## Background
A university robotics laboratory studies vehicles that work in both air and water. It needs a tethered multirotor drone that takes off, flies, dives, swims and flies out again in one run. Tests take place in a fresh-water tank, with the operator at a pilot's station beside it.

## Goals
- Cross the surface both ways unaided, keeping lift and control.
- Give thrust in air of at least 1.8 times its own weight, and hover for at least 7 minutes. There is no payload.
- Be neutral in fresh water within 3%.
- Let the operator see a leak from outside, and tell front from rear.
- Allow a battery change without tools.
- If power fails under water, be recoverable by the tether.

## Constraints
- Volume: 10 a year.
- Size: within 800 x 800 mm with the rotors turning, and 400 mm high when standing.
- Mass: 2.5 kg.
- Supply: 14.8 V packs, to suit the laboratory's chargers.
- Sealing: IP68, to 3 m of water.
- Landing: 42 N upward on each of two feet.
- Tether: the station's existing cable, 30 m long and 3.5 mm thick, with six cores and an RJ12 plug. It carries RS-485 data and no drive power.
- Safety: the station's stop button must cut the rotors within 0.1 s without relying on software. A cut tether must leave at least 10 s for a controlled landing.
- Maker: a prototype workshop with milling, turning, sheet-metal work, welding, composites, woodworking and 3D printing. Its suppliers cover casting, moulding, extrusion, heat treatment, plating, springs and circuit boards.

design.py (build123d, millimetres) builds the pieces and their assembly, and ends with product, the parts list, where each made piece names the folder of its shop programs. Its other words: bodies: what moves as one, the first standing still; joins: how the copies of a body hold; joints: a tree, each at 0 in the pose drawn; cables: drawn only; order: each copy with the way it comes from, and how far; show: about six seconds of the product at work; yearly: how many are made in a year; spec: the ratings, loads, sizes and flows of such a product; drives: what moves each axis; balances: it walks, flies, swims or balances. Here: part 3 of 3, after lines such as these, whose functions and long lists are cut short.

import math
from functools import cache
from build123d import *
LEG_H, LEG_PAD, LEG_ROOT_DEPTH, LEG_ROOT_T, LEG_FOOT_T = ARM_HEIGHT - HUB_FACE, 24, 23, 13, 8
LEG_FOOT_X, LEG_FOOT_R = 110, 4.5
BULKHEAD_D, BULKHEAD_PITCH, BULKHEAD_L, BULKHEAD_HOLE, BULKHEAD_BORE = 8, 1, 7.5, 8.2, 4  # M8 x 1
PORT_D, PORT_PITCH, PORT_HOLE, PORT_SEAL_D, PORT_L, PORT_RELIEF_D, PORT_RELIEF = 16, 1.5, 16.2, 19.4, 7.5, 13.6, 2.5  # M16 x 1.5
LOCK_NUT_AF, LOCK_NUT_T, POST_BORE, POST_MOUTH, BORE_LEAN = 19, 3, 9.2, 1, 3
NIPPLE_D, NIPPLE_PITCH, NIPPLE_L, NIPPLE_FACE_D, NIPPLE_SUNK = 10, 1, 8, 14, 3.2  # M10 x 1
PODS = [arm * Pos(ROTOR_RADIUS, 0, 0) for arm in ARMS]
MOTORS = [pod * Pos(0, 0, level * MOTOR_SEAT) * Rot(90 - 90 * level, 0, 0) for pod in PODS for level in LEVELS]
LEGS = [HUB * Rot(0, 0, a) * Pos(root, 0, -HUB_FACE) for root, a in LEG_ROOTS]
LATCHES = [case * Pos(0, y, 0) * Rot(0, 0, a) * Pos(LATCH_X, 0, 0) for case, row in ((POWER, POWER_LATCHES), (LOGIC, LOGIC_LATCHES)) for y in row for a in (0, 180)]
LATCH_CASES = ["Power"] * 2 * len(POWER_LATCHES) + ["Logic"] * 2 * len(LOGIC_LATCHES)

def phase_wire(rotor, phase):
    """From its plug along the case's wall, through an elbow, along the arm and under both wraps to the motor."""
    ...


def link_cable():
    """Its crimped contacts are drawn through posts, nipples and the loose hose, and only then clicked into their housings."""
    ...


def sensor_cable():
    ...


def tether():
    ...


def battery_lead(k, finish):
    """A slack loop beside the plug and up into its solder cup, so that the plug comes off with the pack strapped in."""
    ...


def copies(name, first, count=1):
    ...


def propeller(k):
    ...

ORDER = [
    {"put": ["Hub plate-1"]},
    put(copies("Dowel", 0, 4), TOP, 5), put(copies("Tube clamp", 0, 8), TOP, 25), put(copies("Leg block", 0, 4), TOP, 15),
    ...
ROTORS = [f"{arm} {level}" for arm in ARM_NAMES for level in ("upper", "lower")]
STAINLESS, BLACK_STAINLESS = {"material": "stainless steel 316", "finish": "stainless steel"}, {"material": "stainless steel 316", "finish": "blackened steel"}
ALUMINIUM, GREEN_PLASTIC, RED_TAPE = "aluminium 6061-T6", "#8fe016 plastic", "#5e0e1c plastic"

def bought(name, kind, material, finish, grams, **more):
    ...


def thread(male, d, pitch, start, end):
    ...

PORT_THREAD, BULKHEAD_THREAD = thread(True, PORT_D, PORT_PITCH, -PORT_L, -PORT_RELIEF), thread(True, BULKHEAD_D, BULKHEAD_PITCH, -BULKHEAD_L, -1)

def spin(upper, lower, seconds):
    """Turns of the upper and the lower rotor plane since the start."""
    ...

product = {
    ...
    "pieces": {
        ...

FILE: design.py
        **bought("Lock nut", "gland lock nut M16 x 1.5", "brass", "chrome", 3, **thread(False, PORT_D, PORT_PITCH, 0, LOCK_NUT_T)),
        **bought("Hose", "vinyl hose 10 x 7", "PVC", "#c4c8cc plastic", 22, flexible=True),
        **bought("Hose nipple", "hose barb M10 x 1 for 7 mm hose", ALUMINIUM, "black anodised aluminium", 3, **thread(True, NIPPLE_D, NIPPLE_PITCH, -NIPPLE_L, 0)),
        **bought("Nipple seal", "sealing washer DIN 7603 10 x 13.5 x 1", "PA6", "black plastic", 0.1),
        **bought("Hose clip", "stepless ear hose clip 11.3 x 5", "stainless steel 316", "stainless steel", 1),
        **bought("Vent", "membrane vent M8 x 1, IP68, water entry 0.9 bar, 4 l/h at 70 mbar", "PA6", "black plastic", 1.5, **BULKHEAD_THREAD),
        **bought("Depth sensor", "pressure sensor MS5837-02BA 3.3 V in an M8 x 1 bulkhead, 0.3 to 2 bar", ALUMINIUM, "black anodised aluminium", 3, **BULKHEAD_THREAD),
        **bought("Bulkhead nut", "gland lock nut M8 x 1", "brass", "chrome", 1.4, **thread(False, BULKHEAD_D, BULKHEAD_PITCH, 0, LOCK_NUT_T)),
        **bought("Lead potting", "epoxy potting compound, 2.1 ml", "resin", "black plastic", 2.5),
        **bought("Tether potting", "epoxy potting compound, 0.7 ml", "resin", "black plastic", 0.8),
        **bought("Tether plug", "RJ12 plug 6P6C", "PC", "clear", 1),
        **bought("Pin header", "pin header 2 x 7, 2.54 mm, 3 A a pin", "brass", "black plastic", 0.8),
        **bought("Header socket", "low socket strip 2 x 7, 2.54 mm, 3 A a pin", "PA6", "black plastic", 0.7),
        **bought("Phase socket", "MR30 board connector 15 A", "PA6", "yellow plastic", 1),
        **bought("Phase plug", "MR30 plug 15 A", "PA6", "yellow plastic", 1.2),
        **bought("Spacer", "nylon spacer 6 x 3.2 x 3", "PA6", "white plastic", 0.1),
        **bought("Battery", "lithium polymer battery 4S 14.8 V 4500 mAh 30C with protection and thermistor", "lithium polymer", "#b5c23a plastic", 450),
        **bought("Battery strap", "hook-and-loop strap 20 x 200", "fabric", "black fabric", 3),
        **bought("Battery socket", "XT90 board connector 90 A", "PA6", "yellow plastic", 7),
        **bought("Battery plug", "XT90 plug 90 A", "PA6", "yellow plastic", 8),
        **bought("Link socket", "JST GH socket 12-way", "PA6", "white plastic", 0.4),
        **bought("Link plug", "JST GH plug 12-way", "PA6", "white plastic", 0.3),
        **bought("Tether socket", "JST GH socket 6-way", "PA6", "white plastic", 0.2),
        **bought("Tether inner plug", "JST GH plug 6-way", "PA6", "white plastic", 0.2),
        **bought("Sensor socket", "JST GH socket 4-way", "PA6", "white plastic", 0.2),
        **bought("Sensor plug", "JST GH plug 4-way", "PA6", "white plastic", 0.1),
        "Bearing outer ring": {"bought": "BEARING 684", "material": "stainless steel 420"},
        "Bearing inner ring": {"bought": "BEARING 684", "material": "stainless steel 420"},
        # The screws that go into aluminium or inserts carry a locking patch
        "Hub screw": {"bought": "ISO4762 M3x30", **BLACK_STAINLESS},
        "Hub nut": {"bought": "ISO10511 M3", **STAINLESS},
        "Leg insert": {"bought": "INSERT M3x10"},
        "Leg screw": {"bought": "ISO4762 M3x35", **BLACK_STAINLESS},
        "Pinch screw": {"bought": "ISO4762 M3x20", **BLACK_STAINLESS},
        "Bracket screw": {"bought": "ISO7380 M3x8", **BLACK_STAINLESS},
        "Motor screw": {"bought": "ISO7380 M3x8", **BLACK_STAINLESS},
        "Case screw": {"bought": "ISO7380 M3x8", **STAINLESS},
        "Case washer": {"bought": "ISO7089 M3", **STAINLESS},
        "Controller standoff": {"bought": "STANDOFF M2.5x4"},
        "Controller screw": {"bought": "ISO7380 M2.5x5", **STAINLESS},
        "Board standoff": {"bought": "STANDOFF M3x12"},
        "Board screw": {"bought": "ISO7380 M3x8", **STAINLESS},
        "Tray screw": {"bought": "ISO7380 M3x12", **STAINLESS},
        "Set screw": {"bought": "ISO4026 M3x4", **STAINLESS},
        "Pin clip": {"bought": "DIN6799 2.3", **STAINLESS},
        "Screw seal": {"bought": "ORING 5x1.5"},
        "Bulkhead seal": {"bought": "ORING 8x1.5"},
        "Post seal": {"bought": "ORING 16x1.5"},
    },
    "bodies": {
        "frame": [],
        **{f"{name} rotor": [*[f"{piece}-{k + 1}" for piece in ("Shaft", "Bell cap", "Magnet ring", "Set screw", "Propeller adapter", "Spinner")],
                             *copies("Set screw", 8 + k), *copies("Bearing inner ring", 2 * k, 2), *propeller(k)] for k, name in enumerate(ROTORS)},
    },
    "joins": [
        *[[f"Tube clamp-{k + 1}", f"Arm tube-{k % 8 // 2 + 1}", "clamp"] for k in range(16)],
        *[[f"Tube plug-{k + 1}", f"Arm tube-{k // 2 + 1}", "glue"] for k in range(8)],
        *[[f"Leg insert-{k + 1}", f"Leg-{k // 2 + 1}", "press"] for k in range(8)],  # knurled and set hot
        *[[f"{a}-{k + 1}", f"{b}-{k + 1}", how] for k in range(4) for a, b, how in (
            ("Float collar", "Arm tube", "glue"), ("Cable tie", "Float collar", "tie"), ("Pod block", "Arm tube", "clamp"))],
        *[[wrap, f"Arm tube-{k // 2 + 1}", "glue"] for k, wrap in enumerate(copies("Red wrap", 0, 4) + copies("Black wrap", 0, 4))],  # the tape's own adhesive
        *[[f"Collar band-{k}", f"Arm tube-{k}", "glue"] for k in range(1, 5)],  # the tape's own adhesive
        *[[f"Wrap tie-{k + 1}", wrap, "tie"] for k, wrap in enumerate(copies("Red wrap", 0, 4) + copies("Black wrap", 0, 4))],
        *[[f"{a}-{k + 1}", f"{b}-{k + 1}", how] for k in range(8) for a, b, how in (
            ("Stator", "Motor base", "glue"), ("Magnet ring", "Bell cap", "glue"), ("Speed controller", "Pin header", "solder"), ("Speed controller", "Phase socket", "solder"))],
        *[[f"Dowel-{k + 1}", seat, "glue"] for k, seat in enumerate(["Hub plate-1"] * 4 + copies("Pod block", 0, 4))],  # epoxy
        *[[standoff, "Heat plate-1", "press"] for standoff in copies("Controller standoff", 0, 16) + copies("Board standoff", 0, 6)],  # self-clinching
        *[[pad, "Heat plate-1", "glue"] for pad in copies("Gap pad", 0, 8)],
        *[[f"Spinner-{k + 1}", f"Propeller adapter-{k + 1}", "glue"] for k in range(8)],  # removable threadlocker on a nut tightened to 0.8 N m
        *[[f"{post} post-1", f"{case} lid-1", "glue"] for post, case in (("Lower hose", "Power"), ("Upper hose", "Logic"), ("Tether", "Logic"))],  # sealant under the foot and on the lock nut
        *[[f"Bearing outer ring-{k + 1}", f"Motor base-{k // 2 + 1}", "glue"] for k in range(16)],  # retaining compound; bracket or bell shuts it in
        *[[f"Bearing inner ring-{k + 1}", f"Shaft-{k // 2 + 1}", "press"] for k in range(16)],  # a light press on the ground shaft, which stays in when the bell comes off
        *[[header, "Distribution board-1", "solder"] for header in [*copies("Header socket", 0, 8), "Battery socket-1", "Link socket-1"]],
        *[[f"Latch-{k + 1}", f"{case} lid-1", "snap"] for k, case in enumerate(LATCH_CASES)],
        *[[f"Pin clip-{k + 1}", f"Latch pin-{k + 1}", "snap"] for k in range(len(LATCHES))],
        *[join for k in (1, 2) for join in ([f"Lead elbow-{k}", "Power tub-1", "glue"], [f"Lead potting-{k}", f"Lead elbow-{k}", "glue"],
                                            [f"Hose clip-{k}", "Hose-1", "clamp"], ["Hose-1", f"Hose nipple-{k}", "press"],
                                            [f"Battery strap-{k}", "Battery tray-1", "tie"], [f"Battery strap-{k}", "Battery-1", "tie"])],
        ["Hose nipple-1", "Lower hose post-1", "glue"], ["Hose nipple-2", "Upper hose post-1", "glue"],  # sealant locks the thread
        ["Tether potting-1", "Tether post-1", "glue"],
        ["Upper tether tape-1", "Leg-4", "glue"], ["Lower tether tape-1", "Leg-4", "glue"],  # the tape's own adhesive
        ["Battery pad-1", "Battery tray-1", "glue"], ["Autopilot foam-1", "Logic tub-1", "glue"], ["Autopilot-1", "Autopilot foam-1", "glue"],
        *[[socket, "Autopilot-1", "solder"] for socket in ("Link socket-2", "Tether socket-1", "Sensor socket-1")],
        *[[f"Link plug-{k}", f"Link socket-{k}", "press"] for k in (1, 2)], ["Tether inner plug-1", "Tether socket-1", "press"], ["Sensor plug-1", "Sensor socket-1", "press"],  # they latch
        ["Battery plug-1", "Battery socket-1", "press"], *[[f"Phase plug-{k + 1}", f"Phase socket-{k + 1}", "press"] for k in range(8)],  # their sprung contacts hold them
    ],
    "joints": [{"name": name, "type": "hinge", "on": "frame", "moves": f"{name} rotor", "at": list(motor.position), "axis": [0, 0, 1]} for name, motor in zip(ROTORS, MOTORS)],
    # 750 rpm/V gives 0.0127 N m/A. Hover takes 6 A; 12 A give 0.15 N m and 9 N of thrust, at 7,500 rpm in air or 260 rpm in water
    # The speed is that without load. Three shunts on each controller, each with its own amplifier, measure the current, and it holds the 12 A also on a rotor that stalls
    # Three dividers read the motor's own voltage down to 40 rpm, so that the drive follows the rotor under water too: a heavier load slows it and slips no pole
    "drives": [{"joint": name, "by": [f"Stator-{k + 1}", f"Magnet ring-{k + 1}"], "rated": 0.11, "peak": 0.15, "speed": 60000} for k, name in enumerate(ROTORS)],
    # 14.8 V, 25 A in hover and 77 A in bursts: battery, two 12 AWG leads, XT90, distribution board; then for each motor a 15 A fuse, a switch and six header pins of 3 A
    # Motors 1 to 8: speed controllers 1 to 8, an MR30 plug and three 0.75 mm2 phase wires each, solder-blocked in the potting. They turn either way and brake electrically
    # 5 V, 0.5 A: 1 A fuse and regulator on the distribution board, link cable in the hose, autopilot; 3.3 V from there for processor, gyroscopes, depth sensor and transceiver
    # Link cable, 12 cores: 5 V, ground, RUN, battery voltage, eight two-way DShot lines. Measured speed and current come back on them: 260 rpm take 12 A wet and under 1 A dry
    # Depth sensor, 4 cores: 3.3 V, ground and I2C to the autopilot. In air it is the barometer
    # Tether, 6 cores: RS-485 pair, two grounds and the stop loop, from the autopilot to the pilot's station; of its 30 m only the first is drawn
    # Stop: the latching, normally closed button at the pilot's station has 3k3 across it and 1k before it. Pressed, it has comparators and the eight switches cut the drives
    # in 20 ms without any processor, and the station sends a stop on RS-485 too. A loop that is cut or crushed reads otherwise: the drives stay on for 15 s, and the autopilot lands
    # The drives are dead until a sound loop is plugged in, as while the battery is plugged in and the lid latched
    # Heat: 0.8 W a controller in hover and 2.2 W at 12 A, through gap pad, heat plate and the tub's floor. That is 25 K in air (0.26 W/K), and 18 K in water at 12 A (1 W/K)
    # Air: 30 K in five minutes leave 1.6 kPa behind the vent. Four latches hold each lid with 240 N, against 161 N of gasket and 23 N of air (power) or 122 and 15 N (logic)
    # Water: the gaskets take 0.33 N/mm and seal with 280 kPa, against 29 kPa at 3 m and 8 kPa of suction in a quenched case
    "cables": [*[phase_wire(rotor, phase) for rotor in range(8) for phase in range(3)], link_cable(), sensor_cable(), tether(), battery_lead(0, "red rubber"), battery_lead(1, "black rubber")],
    "order": ORDER,
    "show": [spin(4, 4, 1.6), spin(6, 4, 0.8), spin(8, 4.5, 0.8), spin(8, 5, 0.8), spin(10, 7, 2)],
    "spec": {"grams": 2500, "volts": 14.8, "ip": 68,  # to 3 m of water
             # Full thrust of a pod, and a landing on two feet at three times the weight
             "loads": [{"on": "Motor bracket-1", "newtons": 18, "way": [0, 0, 1], "at": list(PODS[0].position)},
                       *[{"on": f"Leg-{k + 1}", "newtons": 42, "way": [0, 0, 1], "at": list((LEGS[k] * Pos(LEG_FOOT_X, 0, -LEG_H)).position)} for k in (0, 1)]]},
}
